Hi, we need a driverless floor scrubber-dryer: it wets, scrubs and vacuums hard floors dry on its own, at night and among shoppers. The customers are cleaning contractors who own their fleets, run them daily and pay for every repair. Plan for 2,000 machines a year.

It works in shops and clinics, so it has to pass 800 mm gaps, turn round in a 1.2 m aisle and park under a 1.2 m shelf. Empty it should stay under 180 kg. It should scrub a path of at least 450 mm at 1 m/s and carry 33 L of clean water and 24 L of dirty. Run it on 24 V, for three hours per charge at an average of 480 W. Ramps go up to 7 %, and it has to stay put on one with a dead battery. Staff still have to be able to wheel a dead machine away. It must stop before a staircase, stop if it touches somebody anywhere, and have an emergency stop that takes the power off everything that drives it. Everything low down lives in water and detergent.

The docks exist already. Their charging contacts sit 433 and 475 mm over the floor, and their water coupler takes an 18 mm spout 366 mm over the floor. Cleaners should be able to clean or change whatever wears or clogs without tools. The contractors' own fitters do the rest on site with hand tools, so a failed unit should come out without stripping the whole machine.

# The design

**What the aisle, the ramp and the water ask**

Full of clean water the machine weighs 157 + 33 = 190 kg. A 7 % ramp pulls on it with 190 × 9.81 × 0.07 = 130 N. About 100 N more is allowed for rolling, brushes and squeegee. In a 1.2 m aisle, no point may lie more than 600 mm from the turning centre. The dirty tank is smaller than the clean one, so it would end the run early.

**Layout: everything turns about one axle**

| Choice | Taken | Alternative | Why it loses |
|---|---|---|---|
| Drive | two driven wheels amidships, castors fore and aft | one steered, driven nose wheel | With the dirty tank full, the nose carries only about 370 N (estimate). At a friction of 0.3 that gives 110 N, and the ramp asks 181 × 9.81 × 0.07 = 124 N |
| Scrubbing | two 258 mm discs | one 450 mm disc | It moves the nose 190 mm forward, and the turning circle grows from 1.04 to 1.42 m |
| Holding on a ramp | spring brake with hand release | worm reducer; plain hub motor | The worm can't be wheeled away; the hub motor rolls off |
| Dirty water | filtered and returned | kept | The run would end at 24 L, with 9 L unused |

The battery lies low, over the axle. The tanks stand above it, one behind the other. That makes a 1,070 mm tower on a short footprint.

**Drives that hold when dead**

Brake, motor, 8:1 planetary reducer and wheel sit in one row. Each wheel needs 230 N × 0.07 m / 2 = 8.1 N m. The motor gives 1.25 × 8 × 0.94 = 9.4 N m rated and 24 N m peak, and the reducer takes 30 N m. Its output bearings take 2.5 kN; half the machine is 930 N. At 1,300 rpm the 140 mm tyre runs at 1.2 m/s.

Two 2 N m brakes hold 2 × 2 × 8 / 0.07 = 457 N. A latching lever on each releases it without current.

The rear castors steady the tower on sprung plungers. Their wheels run 97 mm behind the axle, so the foot of a 7 % ramp asks 6.8 mm of their 8 mm travel. Rigid ones would lift the drive tyres there.

**Discs that float on their own weight**

The deck weighs about 22 kg, or 108 N per disc. At a friction of 0.4 and a mean radius of 106 mm that takes 4.6 N m; each gearmotor gives 5.3.

Parallel links keep the deck level. The actuator works 75 mm along their 105 mm, so its 50 mm stroke lifts the deck by 70 and it pulls 216 × 105 / 75 = 302 N of its 750. A 34 mm slot in its eye lets the deck float. New brushes land after 38 mm. The remaining 32 mm cover 24 mm of wear and 8 mm for ramps.

**A squeegee that follows and lets go**

The curved blades span almost 700 mm against the 520 mm scrub path. Their arm swings 12° and rolls 2.4° each way, so they trail in bends and follow the floor. The beam sits in open slots and pulls out backwards if it catches.

**Water and air**

An 18 kPa fan loads the recovery tank's front wall with 0.44 × 0.40 m × 18 kPa = 3.2 kN, so grooves 18 mm deep brace it; its sag and creep are still to be worked out. Air leaves past a float valve and a HEPA filter. Filtered and fresh water both fall in through the clean tank's top, above the overflow, so neither line can siphon it empty.

**Seeing, stopping and supply**

A sensor in the nose, 772 mm up and looking 40° down, meets the floor 920 mm ahead of the front castor. From 1.2 m/s the machine runs 120 mm before it brakes and 300 mm after (190 kg, 457 N). On a wet floor I allow 600. Four drop sensors watch the floor nearer the wheels.

The stop button opens a contactor that feeds all drives; the brakes then close. Pressure-sensing edges stop the wheels through the driver's safe-stop input.

Each branch has its own fuse. Power leads run low along the frame, and signal leads climb beside the tanks. Hoses and leads hang in loops at the deck and lid, and the skirts' leads pass close by their hinges. Bought parts include motors, reducers, brakes, actuators, castors, pumps, valves, filters, battery, sensors and computer.

**Pieces, materials and processes at 2,000 a year**

| Pieces | Material | Process and what it asks |
|---|---|---|
| Base plate, side plates, posts, tray | S235 | laser, bend, weld; tenons locate most of the welded parts |
| Swing arm, handle core | S355 | laser; the core is bent |
| Deck, links, lever | stainless 304 | laser, bend, weld; no coat to wear off in the wet |
| Link, hanger, hinge and skirt pins | stainless 304 | cold heading; clip grooves turned |
| Motor housing, hubs | aluminium 6061 | milling, turning; seats cut in one set-up |
| Squeegee beam | aluminium A380 | die casting; draft |
| Tyres | TPU | moulded onto grooved rims |
| Tanks | HDPE | rotational moulding; 6 mm left above for their scatter in height |
| Covers | ABS, PC-ABS | injection moulding; draft, 2.5 to 3.5 mm walls |
| Blades | natural rubber | die cutting |
| Dock strips | nickel-plated copper | laser |

**Assembly and service**

The welded chassis gets its bench-built drives first, then deck, squeegee, battery and electrics, then tanks and upper frame, and nearly all covers last. The side skirts swing open by hand, and the brushes pull off their magnets. The lid opens onto filters, strainers and debris basket. The front shell comes off forward, after the top ring, badge and two screws, and bares computer, drivers and controller board.

**Check against the brief**

- 800 mm gaps: met, 700 mm wide; a swung squeegee reaches 366 mm from the middle, so the strips asked for below must add less than 34 mm a side.
- 1.2 m aisle: met, 1.04 m circle.
- 1.2 m shelf: met, 1.07 m with the lid shut.
- 180 kg: met, 157 kg, or about 161 kg with the larger pack.
- 450 mm path: 520 mm overall, but the bristle rims stand 4 mm apart in the middle when new, and 13 mm after 24 mm of wear. Whether they spread enough to close that line is to be tested; if not, the discs must be staggered to overlap.
- 1 m/s: met, 1.2 m/s.
- Dry floor: the blades reach 89 mm past the discs on each side; what water they leave is to be tested.
- 33 L and 24 L: met, 33 L up to the overflow and 24 L at 22 mm under the inlet pipe's end.
- Three hours at 480 W: missed once the pack ages. 24 V × 60 Ah = 1,440 Wh covers it exactly when new, which is to be tested; an ageing pack has no reserve, and at 80 % it lasts 1,440 × 0.8 / 480 = 2.4 hours. It must grow to 60 / 0.8 = 75 Ah, to last until it has aged to 80 %; that adds about 4 kg and a quarter to its size. Whether it still fits between brush motors, fan and drain hoses is to be checked.
- 7 % ramps: met on peak torque, 24 N m, even with both tanks full (214 kg, 147 N, 8.6 N m a wheel); grip on a wet ramp is to be tested. So is motor heat on a long one, as the rated 9.4 N m leaves only 9 % over a guessed drag.
- Holding without power: met on brake force, 457 N against 130 N, or 147 N with both tanks full.
- Wheeling a dead machine: met with deck and squeegee up and both levers latched. A lowered deck and squeegee stay down without current, though, and the brushes alone drag with about 216 × 0.4 = 86 N. Both need a lift that works by hand.
- Staircases: 720 mm wet stop against 920 mm of sight; to be tested. Down a wet 7 % ramp it needs about 1.5 m, so it must drive slower there.
- Stop on touch: met low down at the front and on the sides ahead of the wheels, though from 1.2 m/s it still runs on for 0.42 m, or 0.72 m in the wet, and further down a ramp. A safety-rated scanner must slow it before it reaches anybody; to what speed, and whether one fits over the bumper, is to be worked out. Missed higher up, and at the wheels, the squeegee's ends and the rear, which has only sonar and camera. Pressure-sensing strips must cover these too, clear of the dock; the rear ones must also end the safe stop's backward creep. The wheel driver has a safe input for that stop only, and must give way to one with a safe speed limit and a full stop as well. Backing is held to 0.3 m/s.
- Emergency stop: met; the contactor cuts wheels, brushes, fan, pumps and actuators.
- Water and detergent: to be tested; the bare aluminium motor housings and hubs need a coat against alkali.
- Dock: met at all three heights, with strips at 433 and 475 mm and an 18 mm spout at 366.
- No tools for daily care: met for brushes, mop, filters, basket and blades. The squeegee comes off by hand, but screws in its end caps would still need a tool, so hand knobs hold them. The blades then pull off their pins by hand, 3 mm pins in 4 mm holes.
- Site repairs: met for the electronics behind the front shell; the rest is to be tested. The battery comes out only after the right rear shell and a pump, and the drives' screws lie beside it; how a key reaches them there is to be worked out.

One more weak spot: a pull of about 140 N on the handle of the braked machine lifts the nose (estimate). The rear castors bottom at 5 to 7°, before it tips. Stiffer springs would take grip from the tyres. Rigid anti-tip rollers must catch it further back; their place, clear of ramps and squeegee, is to be worked out for a hard pull.

The model that follows doesn't have these changes yet. The scanner, the strips, the new wheel driver, the rollers, the hand lifts, the coat and the larger pack all hold up its release.

design.py (build123d, millimetres) builds the pieces and their assembly, and ends with product, the parts list, where each made piece names the folder of its shop programs. Its other words: bodies: what moves as one, the first standing still; joins: how the copies of a body hold; joints: a tree, each at 0 in the pose drawn; stops: copies that meet at the end of a range; loops: pins that close a linkage; couples: gears, screws, belts and cables; rolls: how it runs on the floor; springs: their two ends; cables: drawn only; order: each copy with the way it comes from, and how far; show: about six seconds of the product at work; along: threaded on before the wire is fixed; carries: the load of its use; yearly: how many are made in a year; spec: the ratings, loads, sizes and flows of such a product; drives: what moves each axis; tools: tool points with their payload. Part 1 of 7:

FILE: design.py
"""Autonomous floor scrubber-dryer with two disc brushes. The nose points to -x; the origin is on the floor under the drive axle."""

import math
from functools import cache

from build123d import *


# ---------------------------------------------------------------- skin
WALL = 3.5  # large mouldings
THIN = 2.5  # small mouldings
GAP = 0.4  # each cover stands back this much from a seam
SEAM_X = -78  # upright seam, at the tower's widest line
TOWER = [(190, -445, 241, 302, 2.25), (450, -406, 240, 302, 2.29), (720, -365, 223, 287, 2.08), (1000, -287, 195, 245, 2.0)]  # z, nose x, tail x, half width, fullness in front
TAIL_FULL = 2.06
FRONT_CREASE, REAR_CREASE, TAIL_CREASE = 0.065, 0.045, 0.04  # slopes at the seams, which are also the moulds' draft
TOP_Z, TOP_TILT = 958, 16  # the tower's sloping top, at x = 0
SWEEP = [(-277, 170), (-249, 284), (-191, 433), (-117, 563), (-32, 673), (77, 776), (177, 846), (260, 885)]  # curved seam, x and z
SHELL_FOOT = 212  # lower edge of the front shell, over the lidar slot
SKIRT_TOP = 200
SHOULDER_Z, SHOULDER_H, BULGE = 588, 26, 11  # the band over which the rear shell swells
RIM_TOP, RIM_Z, RIM_OUT = 196, (143, 156), (6, 27)  # sloping rim: at the seam and at the tail
ARCH = [(-93, SKIRT_TOP), (-93, 142), (-26, 38), (12, 38), (24, 72), (50, 100), (90, 119), (150, 140), (300, 153)]  # lower edge of the rear shell
ARCH_TRIM, TRIM_T, TRIM_RIBS = 9, 1.4, 44  # the ribbed trim on its curved part: width, thickness and ribs
FACET_W, FACET_DEPTH, FACET_RUN = 32, 1.3, (0.15, 0.57)  # the facet that falls toward the curved seam, and its ends along it
RIM_LINE_X = -10  # a fine line across the rim
LAP, LAP_T, LAP_END = 8, 2.2, 160  # the side panel's lip behind the rear shell: width, thickness, and the x at which it ends
COVER_HOLE = 6.6  # M5 screws pass the large covers with room for their shrinkage
PITCH = {3: 0.5, 4: 0.7, 5: 0.8, 6: 1, 8: 1.25, 10: 1.5, 12: 1.75, 16: 1.5, 19: 1, 22: 1.5}  # of each size of thread
PANEL = [(147, 180), (141, 280), (134, 380), (127, 470), (120, 545), (114, 580), (102, 597), (80, 603), (40, 606), (0, 607)]  # recess in the front shell, y and z
PANEL_DEPTH, PANEL_BEVEL = 8, 13
TROUGH = [(-130, 175), (-38, 400), (82, 532)]  # centre line of the hose trough
TROUGH_W, TROUGH_Y, TROUGH_LEAN = 62, -238, 11  # its width; its floor at x = 0, and the floor's angle
POCKET_X, POCKET_Z = 208, (282, 388)
DOCK_HALF, DOCK_NOSE_Z, DOCK_STRIP_Z, DOCK_STRIP_H = 75, (503, 560), (433, 475), 19
DOOR_HALF, DOOR_Z = 66, (198, 294)
GRILLE, GRILLE_SLOTS, GRILLE_PITCH, GRILLE_W, GRILLE_R = (2, 314), 9, 4.8, 54, 30.5  # its middle, its slots, their length and the circle that trims them
EXHAUST_SOCKET, EXHAUST_MOUTH = (64, 2.2), -273  # bore and wall of the socket behind the grille, and the y of its mouth
SCOOP_Z = (76, 120)  # finger scoop across the skirt's latch

LOW = (Align.CENTER, Align.CENTER, Align.MIN)
HIGH = (Align.CENTER, Align.CENTER, Align.MAX)
UP, DOWN, FORE, AFT, LEFT, RIGHT = (0, 0, 1), (0, 0, -1), (-1, 0, 0), (1, 0, 0), (0, -1, 0), (0, 1, 0)


def sin(a):
    return math.sin(math.radians(a))


def cos(a):
    return math.cos(math.radians(a))


def tan(a):
    return math.tan(math.radians(a))


def steps(a, b, n):
    return [a + (b - a) * k / (n - 1) for k in range(n)]


def side_plane(y):
    """Sketches in x and z; the normal points to the robot's left, -y."""
    return Plane((0, y, 0), (1, 0, 0), (0, -1, 0))


def end_plane(x):
    """Sketches in y and z; the normal points to the rear, +x."""
    return Plane((x, 0, 0), (0, 1, 0), (1, 0, 0))


def block(x0, x1, y0, y1, z0, z1):
    return Solid.make_box(x1 - x0, y1 - y0, z1 - z0, Plane((x0, y0, z0)))


def oval(t, n):
    """Point of a unit superellipse at angle t."""
    r = (abs(cos(t)) ** n + abs(sin(t)) ** n) ** (-1 / n)
    return r * cos(t), r * sin(t)


def tower_row(z):
    return [sum(row[i] * math.prod((z - other[0]) / (row[0] - other[0]) for other in TOWER if other is not row) for row in TOWER) for i in range(1, 5)]


def skin(z, t, out=0.0):
    """Point on the tower's left side, or out from it: t runs from 0 at the nose through 90 at the seam to 180 at the tail."""
    nose, tail, half, full = tower_row(z)
    grow = [out * math.hypot(1, b - a) for a, b in zip((nose, tail, half), tower_row(z + 1))]
    if t <= 90:
        u, v = oval(t, full)
        return Vector(SEAM_X + (nose - grow[0] - SEAM_X) * u, -(half + grow[2]) * v * (1 - FRONT_CREASE * u), z)
    u, v = oval(180 - t, TAIL_FULL)
    return Vector(SEAM_X + (tail + grow[1] - SEAM_X) * u * (1 - TAIL_CREASE * v), -(half + grow[2]) * v * (1 - REAR_CREASE * u), z)


def solve(f, a, b):
    rising = f(b) > f(a)
    for _ in range(40):
        a, b = (a, (a + b) / 2) if (f((a + b) / 2) > 0) == rising else ((a + b) / 2, b)
    return a


def on_front(y, z, out=0.0):
    return skin(z, solve(lambda t: skin(z, t, out).Y - y, -90, 90), out)


def on_side(x, z, out=0.0):
    return skin(z, solve(lambda t: skin(z, t, out).X - x, 0, 180), out)


def on_tail(y, z, out=0.0):
    return skin(z, solve(lambda t: skin(z, t, out).Y + abs(y), 91, 180), out)


def spline(points):
    return Edge.make_spline(list(points), parameters=list(range(len(points))))


def closed(*edges):
    """The edges in a row, shut by a straight line."""
    return Wire([*edges, Edge.make_line(edges[-1] @ 1, edges[0] @ 0)])


def rear_arc(point):
    return spline([point(t) for t in steps(90 + 1e-9, 184, 13)])


@cache
def front_skin(out=0.0):
    """The tower ahead of the seam, as a solid."""
    return Solid.make_loft([closed(spline([skin(z, t, out) for t in steps(-90, 90, 25)])) for z in steps(150, 1020, 7)])


@cache
def rear_skin(out=0.0):
    """The tower's left rear quarter, as a solid that reaches a little past the middle."""
    rows = []
    for z in steps(560, 1060, 5):
        arc = rear_arc(lambda t: skin(z, t, out))
        rows.append(closed(arc, Edge.make_line(arc @ 1, (SEAM_X, (arc @ 1).Y, z))))
    return Solid.make_loft(rows)


@cache
def tail_skin(out=0.0):
    """The upper tail, both sides, as a solid."""
    rows = []
    for z in steps(740, 1000, 4):
        left = [skin(z, t, out) for t in steps(110, 176, 9)]
        rows.append(closed(spline(left + [Vector(p.X, -p.Y, z) for p in left[::-1]])))
    return Solid.make_loft(rows)


def swell(t):
    """0 at the seam and 1 at the tail."""
    return max(0.0, sin(t - 90))


def bulge(t):
    return BULGE * swell(t) ** 1.2


@cache
def lower_skin(wall=0.0):
    """The left side with its shoulder, rim and wheel skirt, as a solid; with wall, the room inside it."""
    def shoulder(t):
        back = (TOWER[0][2] - SEAM_X) * (1 - swell(t))
        return SHOULDER_Z - 0.42 * back - 0.0021 * back ** 2 - 0.2 * wall * swell(t)

    def rim(t, pair):
        return pair[0] + (pair[1] - pair[0]) * swell(t) ** 2

    def row(height, out):
        point = lambda t: skin(height(t), t, out(t) - wall)
        return closed(spline([point(t) for t in steps(-4, 90, 13)]), rear_arc(point))

    drop = 0.25 * wall  # keeps the wall even on the rim's slope
    upper = [row(lambda t: shoulder(t) + f * (940 + wall - shoulder(t)), lambda t: 0) for f in steps(0, 1, 6)]
    lower = [row(lambda t: RIM_TOP - drop + f * (shoulder(t) - SHOULDER_H - RIM_TOP + drop), bulge) for f in steps(0, 1, 5)]
    edge = row(lambda t: rim(t, RIM_Z), lambda t: bulge(t) + rim(t, RIM_OUT) - 0.15 * wall * swell(t))
    foot = row(lambda t: -wall, lambda t: bulge(t) + 8 - 30 * swell(t))
    bands = [Shell.make_loft([foot, edge], True), Shell.make_loft([edge, lower[0]], True), Shell.make_loft(lower), Shell.make_loft([lower[-1], upper[0]], True), Shell.make_loft(upper)]
    return Solid(Shell([Face(foot), Face(upper[-1]), *(face for band in bands for face in band.faces())])).fix()


def ahead_of_sweep(gap):
    """All that lies above and ahead of the curved seam, gap clear of it."""
    curve = Edge.make_spline([Vector(x, 400, z) for x, z in SWEEP])
    edge = spline([curve @ f + (curve % f).cross(Vector(0, 1, 0)) * gap for f in steps(0, 1, 15)])
    a, b = edge @ 0, edge @ 1
    corners = [b, (b.X, 400, 1200), (-600, 400, 1200), (-600, 400, a.Z), a]
    return Solid.extrude(Face(Wire([edge, *(Edge.make_line(p, q) for p, q in zip(corners, corners[1:]))])), (0, -800, 0))


def above_top(lift=0.0):
    return Solid.make_box(1400, 1000, 400, Plane(TOP.from_local_coords((-700, -500, lift)), TOP.x_dir, TOP.z_dir))


def rounded(corners, r):
    """A flat polygon with rounded corners."""
    face = Face(Wire.make_polygon([Vector(c) for c in corners]))
    return face.fillet_2d(r, face.vertices()) if r else face


def rounded_box(w, h, r, at=(0, 0)):
    return rounded([(at[0] + i * w / 2, at[1] + j * h / 2) for i, j in ((-1, -1), (1, -1), (1, 1), (-1, 1))], r)


def taper(plane, near, far, length):
    """A straight loft from the face near, on the plane, to the face far, length along its normal."""
    return Solid.make_loft([plane * near.outer_wire(), plane.offset(length) * far.outer_wire()], True)


def pad(plane, w, h, r, length, draft=1.5, at=(0, 0)):
    """A rounded block that narrows along the plane's normal (it widens if the draft is negative)."""
    less = abs(length) * tan(draft)
    shape = lambda d: rounded_box(w - 2 * d, h - 2 * d, max(r - d, 0.5), at)
    return taper(plane, shape(0), shape(less), length)


def peg(start, way, d, length, draft=0.0):
    """A round boss or hole from start along way; it widens by the draft as it goes."""
    plane = Plane(start, z_dir=way)
    return Solid.make_cone(d / 2, d / 2 + length * tan(draft), length, plane) if draft else Solid.make_cylinder(d / 2, length, plane)


def bent(points, t, radius=1.0):
    """Section of sheet t thick along a line of corners; the inside radius of its bends is given in thicknesses."""
    p = [Vector(q) for q in points]
    ways = [(b - a).normalized() for a, b in zip(p, p[1:])]
    left = [Vector(-w.Y, w.X) for w in ways]
    mitres = [left[0], *((a + b) / (1 + a.dot(b)) for a, b in zip(left, left[1:])), left[-1]]
    face = rounded([q + m * t / 2 for q, m in zip(p, mitres)] + [q - m * t / 2 for q, m in zip(p, mitres)][::-1], 0)
    for k in range(1, len(p) - 1):
        inside = math.copysign(t / 2, ways[k - 1].cross(ways[k]).Z)
        for corner, r in ((p[k] + mitres[k] * inside, radius * t), (p[k] - mitres[k] * inside, (radius + 1) * t)):
            face = face.fillet_2d(r, [face.vertices().sort_by_distance(corner)[0]])
    return face


def both_sides(half):
    """An outline from its half on +y."""
    return [*half, *((x, -y) for x, y in half[::-1])]


def flip(v, side):
    """A point or a way of the left side, for either side."""
    v = Vector(v)
    return Vector(v.X, -side * v.Y, v.Z)


def pairs(*points):
    """Each point on the left and on the right."""
    return [(p[0], side * p[1], *p[2:]) for p in points for side in (-1, 1)]


def drill(points, way, d, depth):
    """Holes in the piece in hand, from each point along way."""
    add([peg(p, way, d, depth) for p in points], mode=Mode.SUBTRACT)


def pilots(points, way, d, room):
    """Cored holes for screws in the piece in hand: from each point along way, down to the level of the wall round the room."""
    for p in map(Vector, points):
        depth = max((hit - p).dot(Vector(way)) for hit, _ in room.find_intersection_points(Axis(p, way))) - 0.5
        add(peg(p + Vector(way) * depth, -Vector(way), d - 0.3, depth + 1, 0.6), mode=Mode.SUBTRACT)


def drilled(moulding, holes):
    """A moulding with the holes that are drilled in it afterwards: each a start, a way, a diameter and a depth."""
    with BuildPart() as piece:
        add(moulding)
        add([peg(*hole) for hole in holes], mode=Mode.SUBTRACT)
    return piece.part


def mirrored(left):
    with BuildPart() as right:
        add(left.mirror(Plane.XZ))
    return right.part


def through(plane, d, depth=6):
    """A hole into the face that the plane lies on."""
    return (plane.origin + plane.z_dir, -plane.z_dir, d, depth)


def tilted(origin, angle):
    """A plane that rises toward the rear by the angle."""
    return Plane(origin, (cos(angle), 0, sin(angle)), (-sin(angle), 0, cos(angle)))


TOP = tilted((0, 0, TOP_Z), TOP_TILT)


def panel_recess(wall=0.0):
    """The shallow bevelled panel that is sunk into the front shell."""
    def outline(inset, out, x=None):
        half = [(y * (1 - inset / 125), z - inset * min(1, (z - 180) / 400) ** 4) for y, z in PANEL]
        points = [on_front(y, z, out) for y, z in half + [(-y, z) for y, z in half[-2::-1]]]
        return closed(spline([Vector(p.X if x is None else x, p.Y, p.Z) for p in points]))

    slope = PANEL_BEVEL / PANEL_DEPTH
    a, b = -3 * slope - 0.3 * wall, (PANEL_DEPTH + 3) * slope - 0.3 * wall
    loft_ = Solid.make_loft([outline(a, 0, -520), outline(a, 3 - wall), outline(b, -PANEL_DEPTH - 3 - wall), outline(b, 0, -300)], True)
    return loft_ - front_skin(-PANEL_DEPTH - wall)


TROUGH_FLOOR = Plane((0, TROUGH_Y, 0), (cos(TROUGH_LEAN), sin(TROUGH_LEAN), 0), (sin(TROUGH_LEAN), -cos(TROUGH_LEAN), 0))


def trough(wall=0.0):
    arc = Edge.make_three_point_arc(*TROUGH)
    slot = lambda w: Face(Wire([arc]).offset_2d(w / 2 + wall))
    return taper(side_plane(-190), slot(TROUGH_W - 14), slot(TROUGH_W + 4), 140).split(TROUGH_FLOOR.offset(-wall))


def tail_pocket(wall=0.0):
    low, high = POCKET_Z
    shape = lambda x, d: rounded_box(200, high - low + 2 * (wall + d), 20 + wall, (x - wall + 100, (low + high) / 2))
    return taper(side_plane(30), shape(POCKET_X + 3, -6), shape(POCKET_X - 22, 1), 240)


def scoop(wall=0.0):
    """The finger scoop: it starts flush on the side skirt and deepens toward the wheel."""
    low, high = SCOOP_Z
    shape = lambda d: rounded([(-240, low - d), (-14 + 1.8 * d, low - d), (-44 + 0.5 * d, high + d), (-240, high + d)], 5 + d)
    floor = Plane((-60, -301 + wall, 0), z_dir=(sin(5), -cos(5), 0))
    return taper(side_plane(-280), shape(wall - 4), shape(wall + 4), 60).split(floor)


# ---------------------------------------------------------------- front shell, sensor nose and lidar mount
PILOT, BOSS_D = 3.8, 9.6  # for the 4.8 mm thread-forming screws
SMALL_PILOT, SMALL_BOSS = 2.8, 7  # for the 3.5 mm ones
FILLED_PILOT, PILOT_DRAFT = 3, 0.2  # for the 3.5 mm ones in glass-filled nylon; a cored hole is wider at its mouth
HOLDER_PILOT = 2.3  # for the 2.9 mm ones
NOSE_LEAN, NOSE_TILT = 24, 27  # the nose's face looks down by the first angle, the lidar by the second
NOSE_CHIN, NOSE_IN = (-360, 760), 7  # its lowest point; how far it reaches into the tower
NOSE = [(760, 52, 108), (775, 57, 123), (800, 61, 133), (835, 64, 141), (868, 66, 154), (900, 68, 184)]  # z, half width of the face, half width on the tower
NOSE_CAMERA_Z, NOSE_CAMERA = 796, (72, 24)
# The step sensor in the chin sees the floor 920 mm ahead of the front castor. From 1.2 m/s the machine runs 120 mm until it brakes, and 300 more on a dry floor or 600 on a wet one.
STEP_Z, STEP_DIP, STEP_SENSOR = 772, 40, (12, 10)  # its height, the angle by which it looks down, its diameter and length
STEP_EYE = Plane((NOSE_CHIN[0] - (STEP_Z - NOSE_CHIN[1]) * tan(NOSE_LEAN), 0, STEP_Z), RIGHT, (-cos(STEP_DIP), 0, -sin(STEP_DIP)))
MOUNT = tilted((-376, 0, 883), NOSE_TILT)  # top face of the lidar mount
MOUNT_H, DOME_D = 47, 50
MOUNT_SCREWS = pairs((45, 26, -MOUNT_H))
LIDAR_SCREWS = pairs((-26, 26, 0), (26, 26, 0))
BADGE_Z, BADGE_SIZE = 680, (140, 64)
FRONT_POST_X, FRONT_POST_T = -339, 6  # its front face
FRONT_SCREWS = pairs((FRONT_POST_X, 45, BADGE_Z))  # behind the badge
NOSE_SCREWS = pairs((FRONT_POST_X, 52, 800))
FOOT_LUGS = pairs((-308, 207, 252))  # the shell's foot plugs into these with two ball studs, so that it pulls off forward
FOOT_STUD, FOOT_GROMMET = (5, 6.5, 3, 14), (10, 13, 1.5)  # the stud's neck, ball, hexagon and thread; the grommet's hole, flange and flange thickness
FOOT_STUDS = [(x - FOOT_GROMMET[2] - FOOT_STUD[2], y, z) for x, y, z in FOOT_LUGS]
BADGE_MAGNET = (10, 2)  # two hold the badge on the heads of the shell's screws
BADGE_SEATS = [(x - 3 - 2.75 - BADGE_MAGNET[1], y, z) for x, y, z in FRONT_SCREWS]
SLOT_POST = (-326, 226)  # the posts at the ends of the lidar slot
SPRUE_HOLE = 10  # the sprue of each large shell is drilled out, under a cover


def under_roof(body, wall=0.0):
    return body.split(MOUNT.offset(-MOUNT_H - wall), Keep.BOTTOM).split(TOP.offset(-wall), Keep.BOTTOM)


@cache
def nose_body(wall=0.0, roof=True):
    rows = []
    for z, face, wide in NOSE:
        z += wall * (z == NOSE_CHIN[1])
        x, root = NOSE_CHIN[0] - (z - NOSE_CHIN[1]) * tan(NOSE_LEAN), on_front(wide, z, 1).X
        half = [(root + 36 + wall, wide + 12 - wall), (root + wall / 2, wide - wall), ((x + root) / 2 - 3 + 0.8 * wall, (face + wide) / 2 + 3 - 0.7 * wall), (x + 4 + wall, face - wall / 2), (x + 1.1 * wall, face / 2)]
        points = [*half, (half[-1][0], 0), *((px, -py) for px, py in half[::-1])]
        rows.append(closed(Edge.make_spline([Vector(px, py, z) for px, py in points], parameters=[0, 1.3, 2.8, 4.3, 5.3, 6.3, 7.3, 8.3, 9.8, 11.3, 12.6])))
    body = Solid.make_loft(rows).split(tilted((-318, 0, NOSE_CHIN[1] + wall), -1.5))
    return under_roof(body, wall) if roof else body


def front_wells(wall=0.0):
    return [peg((x - 3 + min(wall, 3), y, z), FORE, 12 + 2 * min(wall, 2.5), 60, 1.5) for x, y, z in FRONT_SCREWS]


def seam_facet(side):
    """A shallow facet beside the curved seam; it fades out at both ends."""
    curve, rows = Edge.make_spline([Vector(x, 0, z) for x, z in SWEEP]), []
    for f, angle in zip(steps(*FACET_RUN, 7), steps(0, 180, 7)):
        lift, across = 1 - sin(angle) ** 0.5, (curve % f).cross(Vector(RIGHT))
        ends = [(curve @ f + across * s, out) for s, out in ((FACET_W + 6, 0.6 + lift), (-3, (FACET_DEPTH + 1) * lift - FACET_DEPTH))]
        a, b = (Vector(p.X, on_side(p.X, p.Z, out).Y, p.Z) for p, out in ends)
        rows.append(Wire.make_polygon([flip(p, side) for p in (a, b, b + Vector(LEFT) * 8, a + Vector(LEFT) * 8)]))
    return Solid.make_loft(rows)


@cache
def front_shell_outside():
    return front_skin().cut(panel_recess(), *front_wells(), seam_facet(-1), seam_facet(1)) - above_top()


@cache
def front_shell_room():
    return front_skin(-WALL).cut(panel_recess(WALL), *front_wells(WALL))


def front_shell_moulding():
    with BuildPart() as shell:
        add(front_shell_outside())
        add(ahead_of_sweep(GAP) & block(-600, SEAM_X - GAP, -400, 400, SKIRT_TOP + GAP, 1100), mode=Mode.INTERSECT)
        add(block(-600, 0, -SLOT_POST[1], SLOT_POST[1], 0, SHELL_FOOT), mode=Mode.SUBTRACT)  # the lidar slot
        add(front_shell_room().cut(*[peg(p, FORE, BOSS_D, 50, 0.6) for p in FOOT_STUDS]), mode=Mode.SUBTRACT)
        add(nose_body(-2 * GAP, False), mode=Mode.SUBTRACT)
        pilots(FOOT_STUDS, FORE, PILOT, front_shell_room())
        drill([Vector(p) + Vector(1, 0, 0) for p in FRONT_SCREWS], FORE, COVER_HOLE, 8)
        add([pad(end_plane(-250), 52, 44, 4, -130, 0.6, (side * (SLOT_POST[1] - 4), SHELL_FOOT - 3)) for side in (-1, 1)], mode=Mode.SUBTRACT)  # notches over the posts
    return shell.part


FRONT_SHELL_HOLES = [((-450, 0, BADGE_Z), AFT, SPRUE_HOLE, 100)]


def make_front_shell():
    return drilled(front_shell_moulding(), FRONT_SHELL_HOLES)


def badge_body():
    return pad(end_plane(-340), BADGE_SIZE[0] + 2, BADGE_SIZE[1] + 2, 4, -60, 2, (0, BADGE_Z)) & front_skin(THIN + 0.15)


@cache
def badge_face():
    with BuildPart() as plate:
        add(badge_body())
        add(front_skin(0.15), mode=Mode.SUBTRACT)
        split(bisect_by=end_plane(plate.part.bounding_box().max.X - 1.1), keep=Keep.BOTTOM)  # a land for the gate
    return plate.part


def make_badge_plate():
    """Two hollow pegs locate it in the screw wells and carry its magnets."""
    pegs = [(peg(p, FORE, 11.4, 40, 0.8) - peg(p, FORE, 8.4, 40, -0.6)) & front_skin(1) for p in BADGE_SEATS]
    with BuildPart() as plate:
        add([badge_face(), *pegs])
    return plate.part


def nose_window(less=0.0):
    return pad(end_plane(FRONT_POST_X), NOSE_CAMERA[0] - less, NOSE_CAMERA[1] - less, 8, -60, 0.6, (0, NOSE_CAMERA_Z))


def nose_moulding():
    with BuildPart() as nose:
        add(nose_body())
        add(nose_body(3), mode=Mode.SUBTRACT)
        add(front_skin(-NOSE_IN) - pad(MOUNT.offset(-MOUNT_H - 5), 80, 96, 8, 10, 0, (12, 0)), mode=Mode.SUBTRACT)  # the roof runs on under the mount
        add([peg(p, FORE, BOSS_D, 45, 0.6) & nose_body(1.5) for p in NOSE_SCREWS])
        pilots(NOSE_SCREWS, FORE, PILOT, nose_body(3))
        add(nose_window(), mode=Mode.SUBTRACT)
    return nose.part


NOSE_HOLES = [(MOUNT.from_local_coords((x, y, 1 - MOUNT_H)), -MOUNT.z_dir, d, 6) for x, y, d in [(*p[:2], 4) for p in MOUNT_SCREWS] + [(10, 0, 16)]]  # screws and the lidar's cable
NOSE_HOLES += [through(STEP_EYE.offset(2), STEP_SENSOR[0], STEP_SENSOR[1])]


def make_sensor_nose():
    return drilled(nose_moulding(), NOSE_HOLES)


def mount_body(wall=0.0):
    """The lidar mount, about its top face."""
    top = rounded([(-34 + wall, -42 + wall), (40 - wall, -42 + wall), (40 - wall, 42 - wall), (-34 + wall, 42 - wall)], 8 - wall)
    foot = rounded([(-36 + wall, -54 + wall), (56 - wall, -54 + wall), (56 - wall, 54 - wall), (-36 + wall, 54 - wall)], 10 - wall)
    return taper(Plane.XY.offset(-wall), top, foot, -MOUNT_H)


def mount_vents(side):
    return [pad(side_plane(side * 70), 44, 2.4, 1, side * 35, 0, (-2, -18 - 7 * k)) for k in range(3)]


def make_lidar_mount():
    with BuildPart() as mount:
        add(mount_body())
        add(mount_body(THIN), mode=Mode.SUBTRACT)
        add([peg(p, UP, SMALL_BOSS, MOUNT_H, 0.6) & mount_body(1) for p in MOUNT_SCREWS])
        pilots(MOUNT_SCREWS, UP, SMALL_PILOT, mount_body(THIN + 0.5))
        drill([(0, 0, 0)], DOWN, DOME_D, THIN)
        drill(LIDAR_SCREWS, DOWN, 3.4, THIN)
        add(mount_vents(-1) + mount_vents(1), mode=Mode.SUBTRACT)
    return mount.part


def make_lidar_guard():
    foot, crown = Vector(34, 0, 0.75), Vector(18, 0, 44)
    with BuildPart() as guard:
        with BuildSketch(side_plane(32)):
            add(bent([(21, foot.Z), (foot.X, foot.Z), (crown.X, crown.Z), (-25, 40)], 1.5, 1.6))
        extrude(amount=64, dir=LEFT)
        fillet(guard.edges().filter_by(lambda e: e.length < 2).sort_by(Axis.X)[:2], 8)
        drill([(0, 0, 0)], UP, DOME_D + 1, 1.5)
        drill(LIDAR_SCREWS[2:], UP, 3.4, 1.5)
        back = Plane((foot + crown) / 2, RIGHT, (crown - foot).cross(Vector(LEFT))).offset(-2)
        add([pad(back, 20, 30, 2, 4, 0, (side * 32, 0)) for side in (-1, 1)], mode=Mode.SUBTRACT)  # room for the driver
    return guard.part


# ---------------------------------------------------------------- rear shells, side panels and what sits on them
SHELL_SCREWS = [(-80, -278, 570), (-246, -250, 233)]  # where the two screw wells bear on the frame
REAR_POST_X, REAR_POST_HALF = 178, 60  # its rear face
BROW_SCREWS = pairs((REAR_POST_X, 40, 828))
TAIL_STANDOFF = 20
TAIL_SCREWS = pairs((REAR_POST_X + TAIL_STANDOFF, 44, 370))  # under the roof of the tail pocket
PLUG_AT, PLUG_D, PLUG_HOLE = (180, 585), 45, 20
HOSE_IN, HOSE_D = (-107, 272), 38  # where the drain hose passes the trough's floor
SOCKET_AT = (-123, 223)
STUB_Z, STUB_D = 366, 18
TAIL_SENSORS = (600, 702)  # heights of the docking sensor and the sonar, on the seam
CLIP_AT = (0.37, 0.59, 0.78)  # along the trough
PANEL_SCREWS = [(-58, -213, 912), (12, -213, 934)]
POD = [(812, -44, 44, -337), (850, -41, 40, -312), (900, -35, 30, -279), (955, -27, 18, -238)]  # z, x from and to, y of the outer face
POD_SCREWS = [(-24, 830), (4, 908)]
POD_WINDOW = Plane((0, -292, 836), AFT, (0, -sin(35), -cos(35)))
LAMP_AT, LAMP_HOLE = (0, 785), 16
HINGE_NOTCH, TONGUE = (74, 992), 32  # half width and foot of the notch; half width of the handle's tongue
FLAP_Z, FLAP_SIZE, FLAP_HOLE = 883, (144, 50), (112, 28)


def on_trough(x, z, lift=0.0):
    return TROUGH_FLOOR.from_local_coords((x / cos(TROUGH_LEAN), z, lift))


def along_trough(f, lift=0.0):
    """A plane along the trough's floor: x along the trough, z out of the floor."""
    arc = Edge.make_three_point_arc(*TROUGH)
    p, q = on_trough((arc @ f).X, (arc @ f).Y, lift), on_trough((arc @ (f + 0.001)).X, (arc @ (f + 0.001)).Y, lift)
    return Plane(p, q - p, TROUGH_FLOOR.z_dir)


def side_face(x, z):
    """A plane that touches the tower's left side at x, z."""
    p = on_side(x, z)
    a, b = on_side(x + 1, z) - p, on_side(x, z + 1) - p
    return Plane(p, a, a.cross(b))


def shell_wells(wall=0.0):
    wells = [peg((x, y - 3 + min(wall, 3), z), LEFT, 12 + 2 * min(wall, 2.5), 40, 1.5) for x, y, z in SHELL_SCREWS]
    flats = [pad(side_plane(y + 11 + wall), 80 + 1.82 * wall, 20 + 2 * wall, 2 + wall, 130, -0.6, (x + WALL + 40, z)) for x, y, z in (BROW_SCREWS[0], TAIL_SCREWS[0])]
    return wells + [flats[0], flats[1].split(end_plane(POCKET_X + 2), Keep.BOTTOM)]


def on_lower(x, z, wall=0.0):
    """A point of the rear shell's outer face, or with wall of its inner one."""
    return min((hit for hit, _ in lower_skin(wall).find_intersection_points(Axis((x, 0, z), LEFT))), key=lambda p: p.Y)


def rim_line():
    top, foot = on_lower(RIM_LINE_X, RIM_TOP - 2), on_lower(RIM_LINE_X, RIM_Z[0] + 3)
    return peg(top + Vector(LEFT) * 0.2, foot - top, 1.2, (foot - top).length)


def wheel_arch():
    return Edge.make_spline([Vector(x + GAP, z + GAP) for x, z in ARCH[3:-1]])


def exhaust_socket():
    bore, wall = EXHAUST_SOCKET
    mouth = (GRILLE[0], EXHAUST_MOUTH, GRILLE[1])
    return peg(mouth, LEFT, bore + 2 * wall, 30, 0.6) - peg(mouth, LEFT, bore, 30, -0.6)


@cache
def rear_shell_outside():
    return lower_skin().cut(trough(), tail_pocket(), scoop(), rim_line()).cut(*shell_wells())


@cache
def rear_shell_moulding():
    with BuildPart() as shell:
        add(rear_shell_outside())
        with BuildSketch(side_plane(-GAP)):
            with BuildLine():
                corners = [(x + GAP, z + GAP) for x, z in ARCH]
                Polyline(*corners[-2:], (300, 900), (-300, 900), (-300, SKIRT_TOP + GAP), *corners[:4])
                add(wheel_arch())
            make_face()
        extrude(amount=400, dir=LEFT, mode=Mode.INTERSECT)
        add(ahead_of_sweep(-GAP), mode=Mode.SUBTRACT)
        add(lower_skin(WALL).cut(trough(WALL), tail_pocket(WALL), scoop(WALL)).cut(*shell_wells(WALL), exhaust_socket()), mode=Mode.SUBTRACT)
        openings = [(z, DOCK_STRIP_H) for z in DOCK_STRIP_Z] + [(sum(DOCK_NOSE_Z) / 2, DOCK_NOSE_Z[1] - DOCK_NOSE_Z[0])]
        add([Solid.extrude(end_plane(212) * rounded([(5, z - h / 2 - 1), (5, z + h / 2 + 1), (-DOCK_HALF, z + h / 2), (-DOCK_HALF, z - h / 2)], 4), (60, 0, 0)) for z, h in openings], mode=Mode.SUBTRACT)
        add(pad(side_plane(-DOOR_HALF - 2 * GAP), 44, DOOR_Z[1] - DOOR_Z[0] + 2 * GAP, 0.5, -DOOR_HALF - 5, -0.6, (236, sum(DOOR_Z) / 2 - GAP)), mode=Mode.SUBTRACT)
        with BuildSketch(side_plane(-270)):  # grille
            for k in range(GRILLE_SLOTS):
                rise = (k - GRILLE_SLOTS // 2) * GRILLE_PITCH
                chord = math.sqrt(GRILLE_R ** 2 - rise ** 2)
                fore, aft = max(0.42 * rise - GRILLE_W / 2, -chord), min(0.42 * rise + GRILLE_W / 2, chord)
                with Locations((GRILLE[0] + (fore + aft) / 2, GRILLE[1] + rise)):
                    SlotOverall(aft - fore, 2.2)
        extrude(amount=50, mode=Mode.SUBTRACT)
        drill([(x, y + 1, z) for x, y, z in SHELL_SCREWS], LEFT, COVER_HOLE, 6)
        drill([(HOSE_IN[0], -230, HOSE_IN[1])], LEFT, HOSE_D + 10, 50)
        drill([(195, 0, STUB_Z)], AFT, STUB_D + 2, 20)
        drill([(195, 0, z) for z in TAIL_SENSORS], AFT, 16.2, 50)
        drill([(195, 0, BROW_SCREWS[0][2])], AFT, 10, 20)  # camera cable
    return shell.part


REAR_SHELL_HOLES = [((TROUGH[1][0], -330, TROUGH[1][1]), RIGHT, SPRUE_HOLE, 95), *((Vector(p[0]) + Vector(WALL + 1, 0, 0), FORE, COVER_HOLE, 7) for p in (BROW_SCREWS, TAIL_SCREWS)), through(side_face(*PLUG_AT), PLUG_HOLE), *(through(along_trough(f), 3.2) for f in CLIP_AT)]
SOCKET_SEAT = Plane(on_trough(*SOCKET_AT), TROUGH_FLOOR.x_dir, TROUGH_FLOOR.z_dir)
SOCKET_HOLE = through(SOCKET_SEAT, 22.3)


def make_rear_shell_left():
    return drilled(rear_shell_moulding(), [*REAR_SHELL_HOLES, SOCKET_HOLE])


def make_rear_shell_right():
    return mirrored(drilled(rear_shell_moulding(), REAR_SHELL_HOLES))


@cache
def make_arch_trim_left():
    """A ribbed U-section that grips the edge of the wheel arch."""
    curve, rows = wheel_arch(), []
    for k, f in enumerate(steps(0.01, 0.99, 2 * TRIM_RIBS + 1)):
        p, across = curve @ f, Vector(UP).cross(curve % f)
        (a, b), (c, d) = ([on_lower(q.X, q.Y, wall) for q in (p, p + across * ARCH_TRIM)] for wall in (0.0, WALL))
        lip, rib, under = Vector(RIGHT) * TRIM_T, Vector(LEFT) * (TRIM_T + 0.6 * (k % 2)), (a - b) * (TRIM_T / ARCH_TRIM)
        rows.append(Wire.make_polygon([a, b, b + rib, a + rib + under, c + lip + under, d + lip, d, c]))
    with BuildPart() as trim:
        add(Solid.make_loft(rows, True))
    return trim.part


def make_arch_trim_right():
    return mirrored(make_arch_trim_left())


def panel_pads(wall=0.0):
    """Flat seats for the pod's screws."""
    return [peg((x, on_side(x, z).Y + 2 + min(wall, 3), z), LEFT, 11 + 2 * min(wall, 3), 12, 3) for x, z in POD_SCREWS]


def seam_opening(w, h, r, z):
    """An opening across the tail's seam; it grows toward the seam by the moulds' draft."""
    rise = w / 2 * tan(0.7)
    face = rounded([(w / 2, z - h / 2), (w / 2, z + h / 2), (0, z + h / 2 + rise), (-w / 2, z + h / 2), (-w / 2, z - h / 2), (0, z - h / 2 - rise)], 0)
    return face.fillet_2d(r, [v for v in face.vertices() if abs(v.X) > 1])


def lap_rebate(gap, depth, end=300):
    """What lies behind the curved seam and outside the lip."""
    return block(SEAM_X - 10, end, -400, 50, 570, 1000).cut(ahead_of_sweep(gap), rear_skin(-depth))


@cache
def side_panel_outside():
    return rear_skin().cut(*panel_pads(), lap_rebate(GAP, WALL + 2 * GAP))


@cache
def side_panel_moulding():
    with BuildPart() as panel:
        add(side_panel_outside())
        add(ahead_of_sweep(-LAP) & block(SEAM_X + GAP, 300, -400, -GAP, 500, 1100), mode=Mode.INTERSECT)
        add(block(LAP_END, 300, -400, 50, 570, 1000) - ahead_of_sweep(GAP), mode=Mode.SUBTRACT)
        add(above_top(), mode=Mode.SUBTRACT)
        add(rear_skin(-WALL).cut(*panel_pads(WALL), lap_rebate(GAP + LAP_T, WALL + 2 * GAP + LAP_T, LAP_END), *[peg(p, LEFT, BOSS_D, 60, 0.6) for p in PANEL_SCREWS]), mode=Mode.SUBTRACT)
        pilots(PANEL_SCREWS, LEFT, PILOT, rear_skin(-WALL))
        drill([(x, on_side(x, z).Y + 7, z) for x, z in POD_SCREWS], LEFT, 4, 8)
        with BuildSketch(end_plane(150)):  # openings for the hinge, the handle and the service flap
            add(seam_opening(2 * HINGE_NOTCH[0], 60, 8, HINGE_NOTCH[1] + 30))
            add(seam_opening(2 * TONGUE + 6, 80, 5, HINGE_NOTCH[1] - 27))
            add(seam_opening(*FLAP_HOLE, 12, FLAP_Z))
        extrude(amount=70, mode=Mode.SUBTRACT)
    return panel.part


SIDE_PANEL_HOLES = [((0, -310, 845), RIGHT, SPRUE_HOLE, 70), through(side_face(*LAMP_AT), LAMP_HOLE)]  # the first takes the camera's cable


def make_side_panel_left():
    return drilled(side_panel_moulding(), SIDE_PANEL_HOLES)


def make_side_panel_right():
    return mirrored(make_side_panel_left())


@cache
def pod_body(wall=0.0):
    rows = []
    for z, x0, x1, y in POD:
        x0, x1, y, lean = x0 + wall, x1 - wall, y + 1.2 * wall, 0.16 * (-200 - y)
        face = rounded([(x0 - 8, -200 + wall), (x0 - 8 + lean, y), (x1 + 8 - lean, y), (x1 + 8, -200 + wall)], 0)
        rows.append(Plane.XY.offset(z - 20 * (z < 820)) * face.fillet_2d(12 - wall, face.vertices().sort_by(Axis.Y)[:2]).outer_wire())
    body = Solid.make_loft(rows).split(POD_WINDOW.offset(-wall), Keep.BOTTOM)
    top = Plane((0, -245, 932 - wall), z_dir=(-sin(16), -0.15, cos(16)))
    body = body.split(top, Keep.BOTTOM)
    return body.fillet(10.5 - wall, body.faces().filter_by(top)[0].edges().sort_by(Axis.Y)[:-1])


@cache
def pod_moulding():
    with BuildPart() as cover:
        add(pod_body())
        add(pod_body(THIN), mode=Mode.SUBTRACT)
        add(rear_skin(0.2), mode=Mode.SUBTRACT)
        feet = [Vector(x, on_side(x, z).Y + 2, z) for x, z in POD_SCREWS]
        add([peg(p, LEFT, SMALL_BOSS, 70, 0.6) & pod_body(1.2) for p in feet])
        pilots(feet, LEFT, SMALL_PILOT, pod_body(THIN))
    return cover.part


POD_HOLES = [through(POD_WINDOW, 14, 5)]


def make_side_pod_left():
    return drilled(pod_moulding(), POD_HOLES)


def make_side_pod_right():
    return mirrored(make_side_pod_left())


def brow_wells(wall=0.0):
    return [peg((x + WALL + THIN - wall, y, z), AFT, 11 + 2 * wall, 50, 1.5) for x, y, z in BROW_SCREWS]


@cache
def brow_body(wall=0.0):
    def outline(d):
        half = [(40, 850 - d), (118 - d / 4, 844 - d), (176 - 2.2 * d, 815), (146 - d / 2, 797 + d), (40, 811 + d)]
        return rounded([*half, *((-y, z) for y, z in half[::-1])], 6)
    return (taper(end_plane(120), outline(wall - 2), outline(wall + 2), 120) & tail_skin(13 - wall)).cut(*brow_wells(wall))


def brow_moulding():
    with BuildPart() as brow:
        add(brow_body())
        add(brow_body(THIN), mode=Mode.SUBTRACT)
        add(tail_skin(1).cut(*brow_wells(THIN + 0.2)), mode=Mode.SUBTRACT)
        drill(BROW_SCREWS, AFT, 5.5, 10)
    return brow.part


BROW_HOLES = [((230, 0, BROW_SCREWS[0][2]), FORE, 14, 14)]  # the camera takes the sprue's place


def make_rear_brow():
    return drilled(brow_moulding(), BROW_HOLES)


def flap_body():
    fold = pad(end_plane(190), 100, 2, 0.7, 30, 0, (0, FLAP_Z)).fuse(pad(end_plane(190), 2, 24, 0.7, 30, 0, (0, FLAP_Z))) - tail_skin(3)
    return (pad(end_plane(170), *FLAP_SIZE, FLAP_SIZE[1] / 2 - 1, 50, 1, (0, FLAP_Z)) & tail_skin(4.5)) - fold


def flap_ring(out):
    slot = lambda d: seam_opening(FLAP_HOLE[0] + 2 * d, FLAP_HOLE[1] + 2 * d, 12 + d, FLAP_Z)
    return Solid.extrude(end_plane(175) * (slot(out) - slot(-2.5)).face(), (45, 0, 0))


def make_service_flap():
    with BuildPart() as flap:
        add(flap_body())
        lip = flap_ring(-0.05) - tail_skin(-WALL - 3)
        barbs = (flap_ring(0.5) & tail_skin(-WALL - 0.2)).cut(tail_skin(-WALL - 3), block(150, 250, -54, 54, 800, 950))  # one at each end
        add(tail_skin(0.6).cut(lip, *barbs.solids()), mode=Mode.SUBTRACT)
    return flap.part


def make_shell_plug():
    with BuildPart() as plug:
        with BuildSketch(Plane.XZ):
            Polygon((0, 0), (PLUG_HOLE / 2 - 2, 0), (PLUG_HOLE / 2 - 2, -7), (PLUG_HOLE / 2 - 0.5, -7), (PLUG_HOLE / 2 + 0.6, -WALL - 1), (PLUG_HOLE / 2 + 0.6, -WALL - 0.4), (PLUG_HOLE / 2, -WALL - 0.4), (PLUG_HOLE / 2, 0), (PLUG_D / 2, 0), (PLUG_D / 2 - 0.8, 1.6), (0, 2.2), align=None)
        revolve(axis=Axis.Z)
    return plug.part


# ---------------------------------------------------------------- dock fittings
DOCK_BACK, DOCK_FACE, STRIP_T = 200, 228, 2
DOCK_SCREWS = pairs((REAR_POST_X, 40, sum(DOCK_STRIP_Z) / 2))
STRIP_SCREWS = [p for z in DOCK_STRIP_Z for p in pairs((DOCK_FACE, 62, z))]
STRIP_SLEEVE, STRIP_LUG_T = (7, 4.2, 3.1), 1  # brass, so that no plastic lies in the clamp that carries the current
DOOR_X = (216, 253)
DOOR_SCREWS = pairs((DOOR_X[0], 48, 240))


@cache
def dock_body(wall=0.0):
    base = pad(end_plane(DOCK_BACK - wall), 170 - 2 * wall, 168 - 2 * wall, 10 - wall, 12, 2, (0, 490))
    seat = pad(end_plane(DOCK_BACK + 5 - wall), 160 - 2 * wall, 82 - 2 * wall, 6 - wall, DOCK_FACE - DOCK_BACK - 5, 2, (0, sum(DOCK_STRIP_Z) / 2))
    root, tip = rounded_box(142 - 2 * wall, 36 - 2 * wall, 10 - wall, (0, 523)), rounded_box(56 - 2 * wall, 14 - 2 * wall, 6 - wall, (0, 531))
    nose = Solid.make_loft([end_plane(DOCK_BACK + 5) * rounded_box(144 - 2 * wall, 38 - 2 * wall, 10 - wall, (0, 523)).outer_wire(), end_plane(240 - wall / 2) * root.outer_wire(), end_plane(264 - wall) * tip.outer_wire()], True)
    wells = [peg((x + 3 - min(wall, 3), y, z), AFT, 11 + 2 * min(wall, 2.5), 60, 1) for x, y, z in DOCK_SCREWS]
    if not wall:  # a fine line down the nose
        nose -= block(DOCK_FACE, 270, -0.5, 0.5, *DOCK_NOSE_Z) - nose.moved(Pos(-0.5, 0, 0))
    return base.fuse(seat, nose).cut(*wells), wells


def make_dock_carrier():
    with BuildPart() as dock:
        add(dock_body()[0])
        add(dock_body(3)[0], mode=Mode.SUBTRACT)
        add([well & block(0, DOCK_BACK, -99, 99, 0, 999) for well in dock_body(3)[1]])
        add(dock_body()[1], mode=Mode.SUBTRACT)
        drill(DOCK_SCREWS, AFT, 5.5, 4)
        drill(STRIP_SCREWS, FORE, STRIP_SLEEVE[0] + 0.2, 4)
    return dock.part


def make_dock_strip():
    with BuildPart() as strip:
        with BuildSketch():
            RectangleRounded(154, 25, 3)
        extrude(amount=STRIP_T)
        drill([(y, 0, 0) for _, y, _ in STRIP_SCREWS[:2]], UP, 4.5, STRIP_T)
    return strip.part


def make_ring_lug():
    with BuildPart() as lug:
        with BuildSketch():
            SlotCenterPoint((5, 0), (0, 0), 9)
            Circle(2.15, mode=Mode.SUBTRACT)
        extrude(amount=STRIP_LUG_T)
        add(peg((10, 0, 3.5), AFT, 6.4, 9))
    return lug.part


STUB_COLLAR, STUB_FLATS = (22, 6), 19
STUB_SECTION = [(5, -16), (7, -16), (8, -15), (8, -4), (6.8, -4), (6.8, 0), (STUB_COLLAR[0] / 2, 0), (STUB_COLLAR[0] / 2, STUB_COLLAR[1]), (STUB_D / 2, STUB_COLLAR[1]), (STUB_D / 2, 79), (STUB_D / 2 - 1, 80), (5, 80)]
PORT_DEPTH, PORT_WASHER = 15, (15.8, 10, 2.4)  # the stub's end squeezes a rubber washer in the valve's port to 2


def make_fill_stub():
    """Water inlet for the dock; its M16 x 1.5 thread passes the rear post."""
    with BuildPart() as stub:
        add(turned(STUB_SECTION))
        with Locations(pairs((0, STUB_FLATS / 2 + 5, 0))):
            Box(30, 10, STUB_COLLAR[1], align=LOW, mode=Mode.SUBTRACT)
    return stub.part


@cache
def door_body(wall=0.0):
    body = pad(end_plane(DOOR_X[0] - wall), 2 * (DOOR_HALF - wall), DOOR_Z[1] + 10 - DOOR_Z[0] - 2 * wall, 4, 50, 0.6, (0, sum(DOOR_Z) / 2 + 5))
    body &= Solid.make_cylinder(280 - wall, 400, Plane((DOOR_X[1] - 280, 0, 0)))
    return body.split(Plane((DOOR_X[1] - wall, 0, DOOR_Z[1] - 12 - wall), z_dir=(sin(40), 0, cos(40))), Keep.BOTTOM)


def make_rear_door():
    with BuildPart() as door:
        add(door_body())
        add(door_body(3), mode=Mode.SUBTRACT)
        add([peg(p, AFT, BOSS_D, 40, 0.6) & door_body(1.5) for p in DOOR_SCREWS])
        pilots(DOOR_SCREWS, AFT, PILOT, door_body(3))
    return door.part


# ---------------------------------------------------------------- bumper and side skirts
BASE_Z, BASE_T = 146, 12  # underside of the base plate
DECK_TOP = BASE_Z + BASE_T
BUMPER_FOOT, BUMPER_TOP = 54, 169
BUMPER_SEAM = (-322, 275, 20)  # x, y and angle of the seam between bumper and skirt
BUMPER_SCREWS = pairs((-418, 52, DECK_TOP), (-352, 160, DECK_TOP))
BUMPER_CAMERA, CAMERA_DISH = (-441, 131, 27), (30, 92, 1.2)  # x, y and angle in plan; width, length and depth of the dish that it lies in
SKIRT_GAP, SKIRT_OPEN = 3, 58  # each skirt is a door that turns about its front end: the gap there, and its swing
SKIRT_PIVOT, SKIRT_PIN = (-290, -263), 10
KNUCKLE_T, KNUCKLES = 3, (66, 73, 135.5, 142.5)  # the ribs that turn on the pin, two under the hinge post and two over it: their thickness and undersides
SKIRT_STOP, SKIRT_STOP_R = (-283, 240), 8  # a nose on the base plate, which the open skirt meets
SKIRT_CATCH, MAGNET = (-125, -276, 66), (16, 4.5)  # where its magnet meets the frame; a pot magnet's diameter and height
SKIRT_REST = (10, 40)  # a pin in the catch, on which the third rib lands when the skirt shuts
REST_Z = KNUCKLES[2] - 0.45 - SKIRT_REST[0] / 2
BLEND_X = -114  # where the sunk band under the tower ends
STRIP_Z, STRIP_OUT = (55, 76), 12
EDGE_LEAD = (-490, 120, sum(STRIP_Z) / 2)
LIDAR_X = -385  # the 2D lidar

def apron_row(out, height):
    left = [Vector((p := skin(TOWER[0][0], t, out(t))).X, p.Y, height(t)) for t in steps(0, 108, 13)]
    return closed(spline([Vector(p.X, -p.Y, p.Z) for p in left[:0:-1]] + left))


@cache
def apron(wall=0.0, tall=False):
    """Bumper and skirts as one solid: wall, crease, slope and, if tall, the upright band under the tower."""
    rows = [apron_row(lambda t: 22 + 39 * cos(t) ** 2 - wall, lambda t: BUMPER_FOOT - 10 - abs(wall)),
            apron_row(lambda t: 13 + 38 * cos(t) ** 2 - wall, lambda t: 150 - 22 * cos(t) ** 8 - 0.45 * wall),
            apron_row(lambda t: 5 - 0.45 * wall - 0.25 * wall * tall, lambda t: BUMPER_TOP - wall * (1 - 0.25 * tall))]
    if tall:
        rows += [apron_row(lambda t: 0.5 - wall, lambda t: BUMPER_TOP + 4 - 0.4 * wall), apron_row(lambda t: -1 - wall, lambda t: SKIRT_TOP + 15 + wall)]
    return Solid.make_loft(rows, True)


def ahead_of_bumper_seam(gap):
    x, y, angle = BUMPER_SEAM
    corner = lambda d: (x - gap - d * sin(angle), y + d * cos(angle))
    return Solid.extrude(Plane.XY.offset(-10) * rounded(both_sides([(-600, 400), corner(100), corner(-80), (-300 - gap, 150)]), 0), (0, 0, 400))


def bumper_camera_hole(side):
    x, y, angle = BUMPER_CAMERA
    return Plane((x, side * y, 110), (cos(-side * angle), sin(-side * angle), 0), UP)


def bumper_wells(wall=0.0):
    return [peg((x, y, z + 3 - min(wall, 3)), UP, 11 + 2 * min(wall, 2.5), 14, 2) for x, y, z in BUMPER_SCREWS]


def camera_dish(side):
    width, length, depth = CAMERA_DISH
    return taper(bumper_camera_hole(side).offset(18), rounded_box(width - 1, length - 18, 12), rounded_box(width + 2, length + 18, 14), 50) - apron(depth)


@cache
def bumper_outside(wall=0.0):
    posts = [pad(Plane.XY.offset(140), 28 - 2 * min(wall, 3), 25 - 2 * min(wall, 3), 4, 82 - wall, 1, (SLOT_POST[0], side * SLOT_POST[1])) for side in (-1, 1)]
    return apron(wall).fuse(*posts).cut(*bumper_wells(wall), *[camera_dish(side) for side in (-1, 1) if not wall])


def bumper_moulding():
    with BuildPart() as bumper:
        add(bumper_outside())
        add(ahead_of_bumper_seam(GAP) & block(-600, 0, -400, 400, BUMPER_FOOT, 300), mode=Mode.INTERSECT)
        add(bumper_outside(WALL), mode=Mode.SUBTRACT)
        drill(BUMPER_SCREWS, UP, 5.5, 4)
        add(pad(Plane.XY.offset(160), 200, 72, 10, 15, 1, (LIDAR_X + 64, 0)), mode=Mode.SUBTRACT)  # for the 2D lidar
        add([pad(bumper_camera_hole(side), 24, 66, 11, 70, 0.6) for side in (-1, 1)], mode=Mode.SUBTRACT)
        add([pad(Plane.XY.offset(160), 40, LUG_W["foot"] + 2, 3, 15, 1, (x + 17, y)) for x, y, _ in FOOT_LUGS], mode=Mode.SUBTRACT)
    return bumper.part


BUMPER_HOLES = [(EDGE_LEAD, AFT, 8, 35)]


def make_bumper():
    return drilled(bumper_moulding(), BUMPER_HOLES)


def skirt_blend(wall=0.0):
    """Behind the sunk band, the slope runs right up to the tower."""
    slope = Solid.make_loft([apron_row(lambda t: 10.5 - wall, lambda t: 154), apron_row(lambda t: 0.2 - wall, lambda t: SKIRT_TOP + 3)], True)
    corner = lambda d: rounded([(-400, 152 - d), (BLEND_X - 6 + d, 152 - d), (BLEND_X + 4 + d, 260), (-400, 260)], 24 + d)
    return (slope & block(BLEND_X - 32, -60, -340, -280, 0, 300)) - taper(side_plane(-279), corner(wall / 2 - 20), corner(wall / 2 + 20), 50)


@cache
def skirt_outside():
    return apron(0, True).fuse(skirt_blend()) - scoop()


def knuckle(k):
    """A rib round the pivot. A lean on the door pulls the upper two aft, so they reach further round the pin.
    The second runs on behind the sensing edge, and stiffens it; the third runs on to the rest pin."""
    (x, y), z, catch = SKIRT_PIVOT, KNUCKLES[k], SKIRT_CATCH[0]
    eye = [(x - 10, -335), (x - 9, y + 8.5), (x + 3, y + 8.5)] if k < 2 else [(x - 20, -335), (x - 19, y + 13), (x + 8, y + 13), (x + 22, y - 9)]
    run = {1: [(x + 40, y - 16), (-205, -293), (catch, -304), (catch + 20, -335)], 2: [(-205, -290), (catch + 20, -298), (catch + 30, -335)]}
    plan = eye + run.get(k, [(x + 90, -335)])
    return Solid.extrude(Plane.XY.offset(z - 1) * rounded(plan, 8), (0, 0, KNUCKLE_T + 2)) & pad(side_plane(y), 500, KNUCKLE_T, 0.5, 75, -0.55, (-200, z + KNUCKLE_T / 2)).fuse(pad(side_plane(y), 500, KNUCKLE_T, 0.5, -12, 0.55, (-200, z + KNUCKLE_T / 2)))


MAGNET_SEAT = Vector(SKIRT_CATCH) + Vector(LEFT) * MAGNET[1]


def skirt_outline():
    """It narrows inward, so that the rim draws off the core."""
    shape = lambda d: rounded([(-400, BUMPER_FOOT + d), (-38 - GAP - 1.6 * d, BUMPER_FOOT + d), *[(x - GAP - d, z - GAP - d * (z == SKIRT_TOP)) for x, z in ARCH[1::-1]], (-297 + d, SKIRT_TOP - GAP - d), (-297 + d, BUMPER_TOP + 1 - d), (-400, BUMPER_TOP + 1 - d)], 0)
    return taper(side_plane(-150), shape(2.2), shape(-0.2), 200)


@cache
def skirt_moulding():
    with BuildPart() as cover:
        add(skirt_outside())
        add(skirt_outline(), mode=Mode.INTERSECT)
        add(ahead_of_bumper_seam(-SKIRT_GAP), mode=Mode.SUBTRACT)
        add(apron(WALL, True).fuse(skirt_blend(WALL)).cut(scoop(WALL), *map(knuckle, range(len(KNUCKLES))), peg(MAGNET_SEAT, LEFT, 9, 50, 0.6)), mode=Mode.SUBTRACT)
        pilots([MAGNET_SEAT], LEFT, 2.9, apron(WALL, True))
    return cover.part


SKIRT_HOLES = [((-150, -335, sum(STRIP_Z) / 2), RIGHT, SPRUE_HOLE, 35), ((*SKIRT_PIVOT, KNUCKLES[0] - 1), UP, SKIRT_PIN + 0.2, KNUCKLES[-1] - KNUCKLES[0] + KNUCKLE_T + 2)]  # the first takes the sensing edge's lead
MAGNET_THREAD = 8


def make_side_skirt_left():
    return drilled(skirt_moulding(), [*SKIRT_HOLES, (MAGNET_SEAT, LEFT, 4, MAGNET_THREAD), (MAGNET_SEAT, LEFT, 3.3, MAGNET_THREAD + 3)])


def make_side_skirt_right():
    return mirrored(make_side_skirt_left())


@cache
def sensing_edge():
    low, high = STRIP_Z
    row = lambda out, z: apron_row(lambda t: 20.5 + 39 * cos(t) ** 2 + out, lambda t: z)
    return Solid.make_loft([row(STRIP_OUT, low), row(STRIP_OUT, high - 6), row(-4, high + 2)], True) - apron(-0.05)


def make_front_edge():
    with BuildPart() as edge:
        add(sensing_edge())
        with BuildSketch():
            Polygon(*both_sides([(-600, 420), (-368, 273), (-329, 261)]), align=None)
        extrude(amount=100, mode=Mode.INTERSECT)
    return edge.part


@cache
def make_side_edge_left():
    with BuildPart() as edge:
        add(sensing_edge())
        with BuildSketch():
            Polygon((-311, -265), (-284, -350), (-80, -350), (-54, -315), (-54, -265), align=None)
        extrude(amount=100, mode=Mode.INTERSECT)
    return edge.part


def make_side_edge_right():
    return mirrored(make_side_edge_left())


GRIP_AT = Plane((-70, -301 - 10 * tan(5) - 0.05, sum(SCOOP_Z) / 2), (cos(-57) * cos(5), cos(-57) * sin(5), sin(-57)), (sin(5), -cos(5), 0))


def make_skirt_grip():
    with BuildPart() as grip:
        with BuildSketch():
            SlotOverall(40, 6)
        extrude(amount=8, taper=3)
    return grip.part


# ---------------------------------------------------------------- top ring, light band and lid
RING_H, MOUNT_GAP = 6, 56  # the ring's height; half the gap that the lidar mount stands in
RING_SCREWS = pairs((-135, 188, -14), (-25, 188, -14))  # about the tower's top
BAND_T, LED_T, LED_LEADS = 2, 1, pairs((-69, 226.5, RING_H))  # a strip of LEDs lies under each band
LID_TILT = 11.6
LID = tilted((0, 0, 1030), LID_TILT)  # the lid's top face
LID_OVALS = [(0, -279, 150, 197), (-13, -298, 165, 210), (-100, -343, 182, 225)]  # depth, front, rear, half width
LID_WALL = 3
HINGE, HINGE_PIN = (192, 1022), 8
SCREEN_U, SCREEN_OPEN, BEZEL = -69, (147, 240), (188, 296, 7)
STOP_U, STOP_WELL = 80, 10
HOOD_SEAM_U = 108  # a fine line runs round the hinge hood
READER_U, READER = -218, (60, 100)
GRIP_W, GRIP_SIZE = -47, (112, 46)
SCREEN_SCREWS = pairs((SCREEN_U - 55, 137, -12), (SCREEN_U + 55, 137, -12))
HINGE_SCREWS = pairs((45, 38, -20), (118, 38, -20))
LINER_SCREWS = pairs((-205, 90, -34), (5, 165, -34))
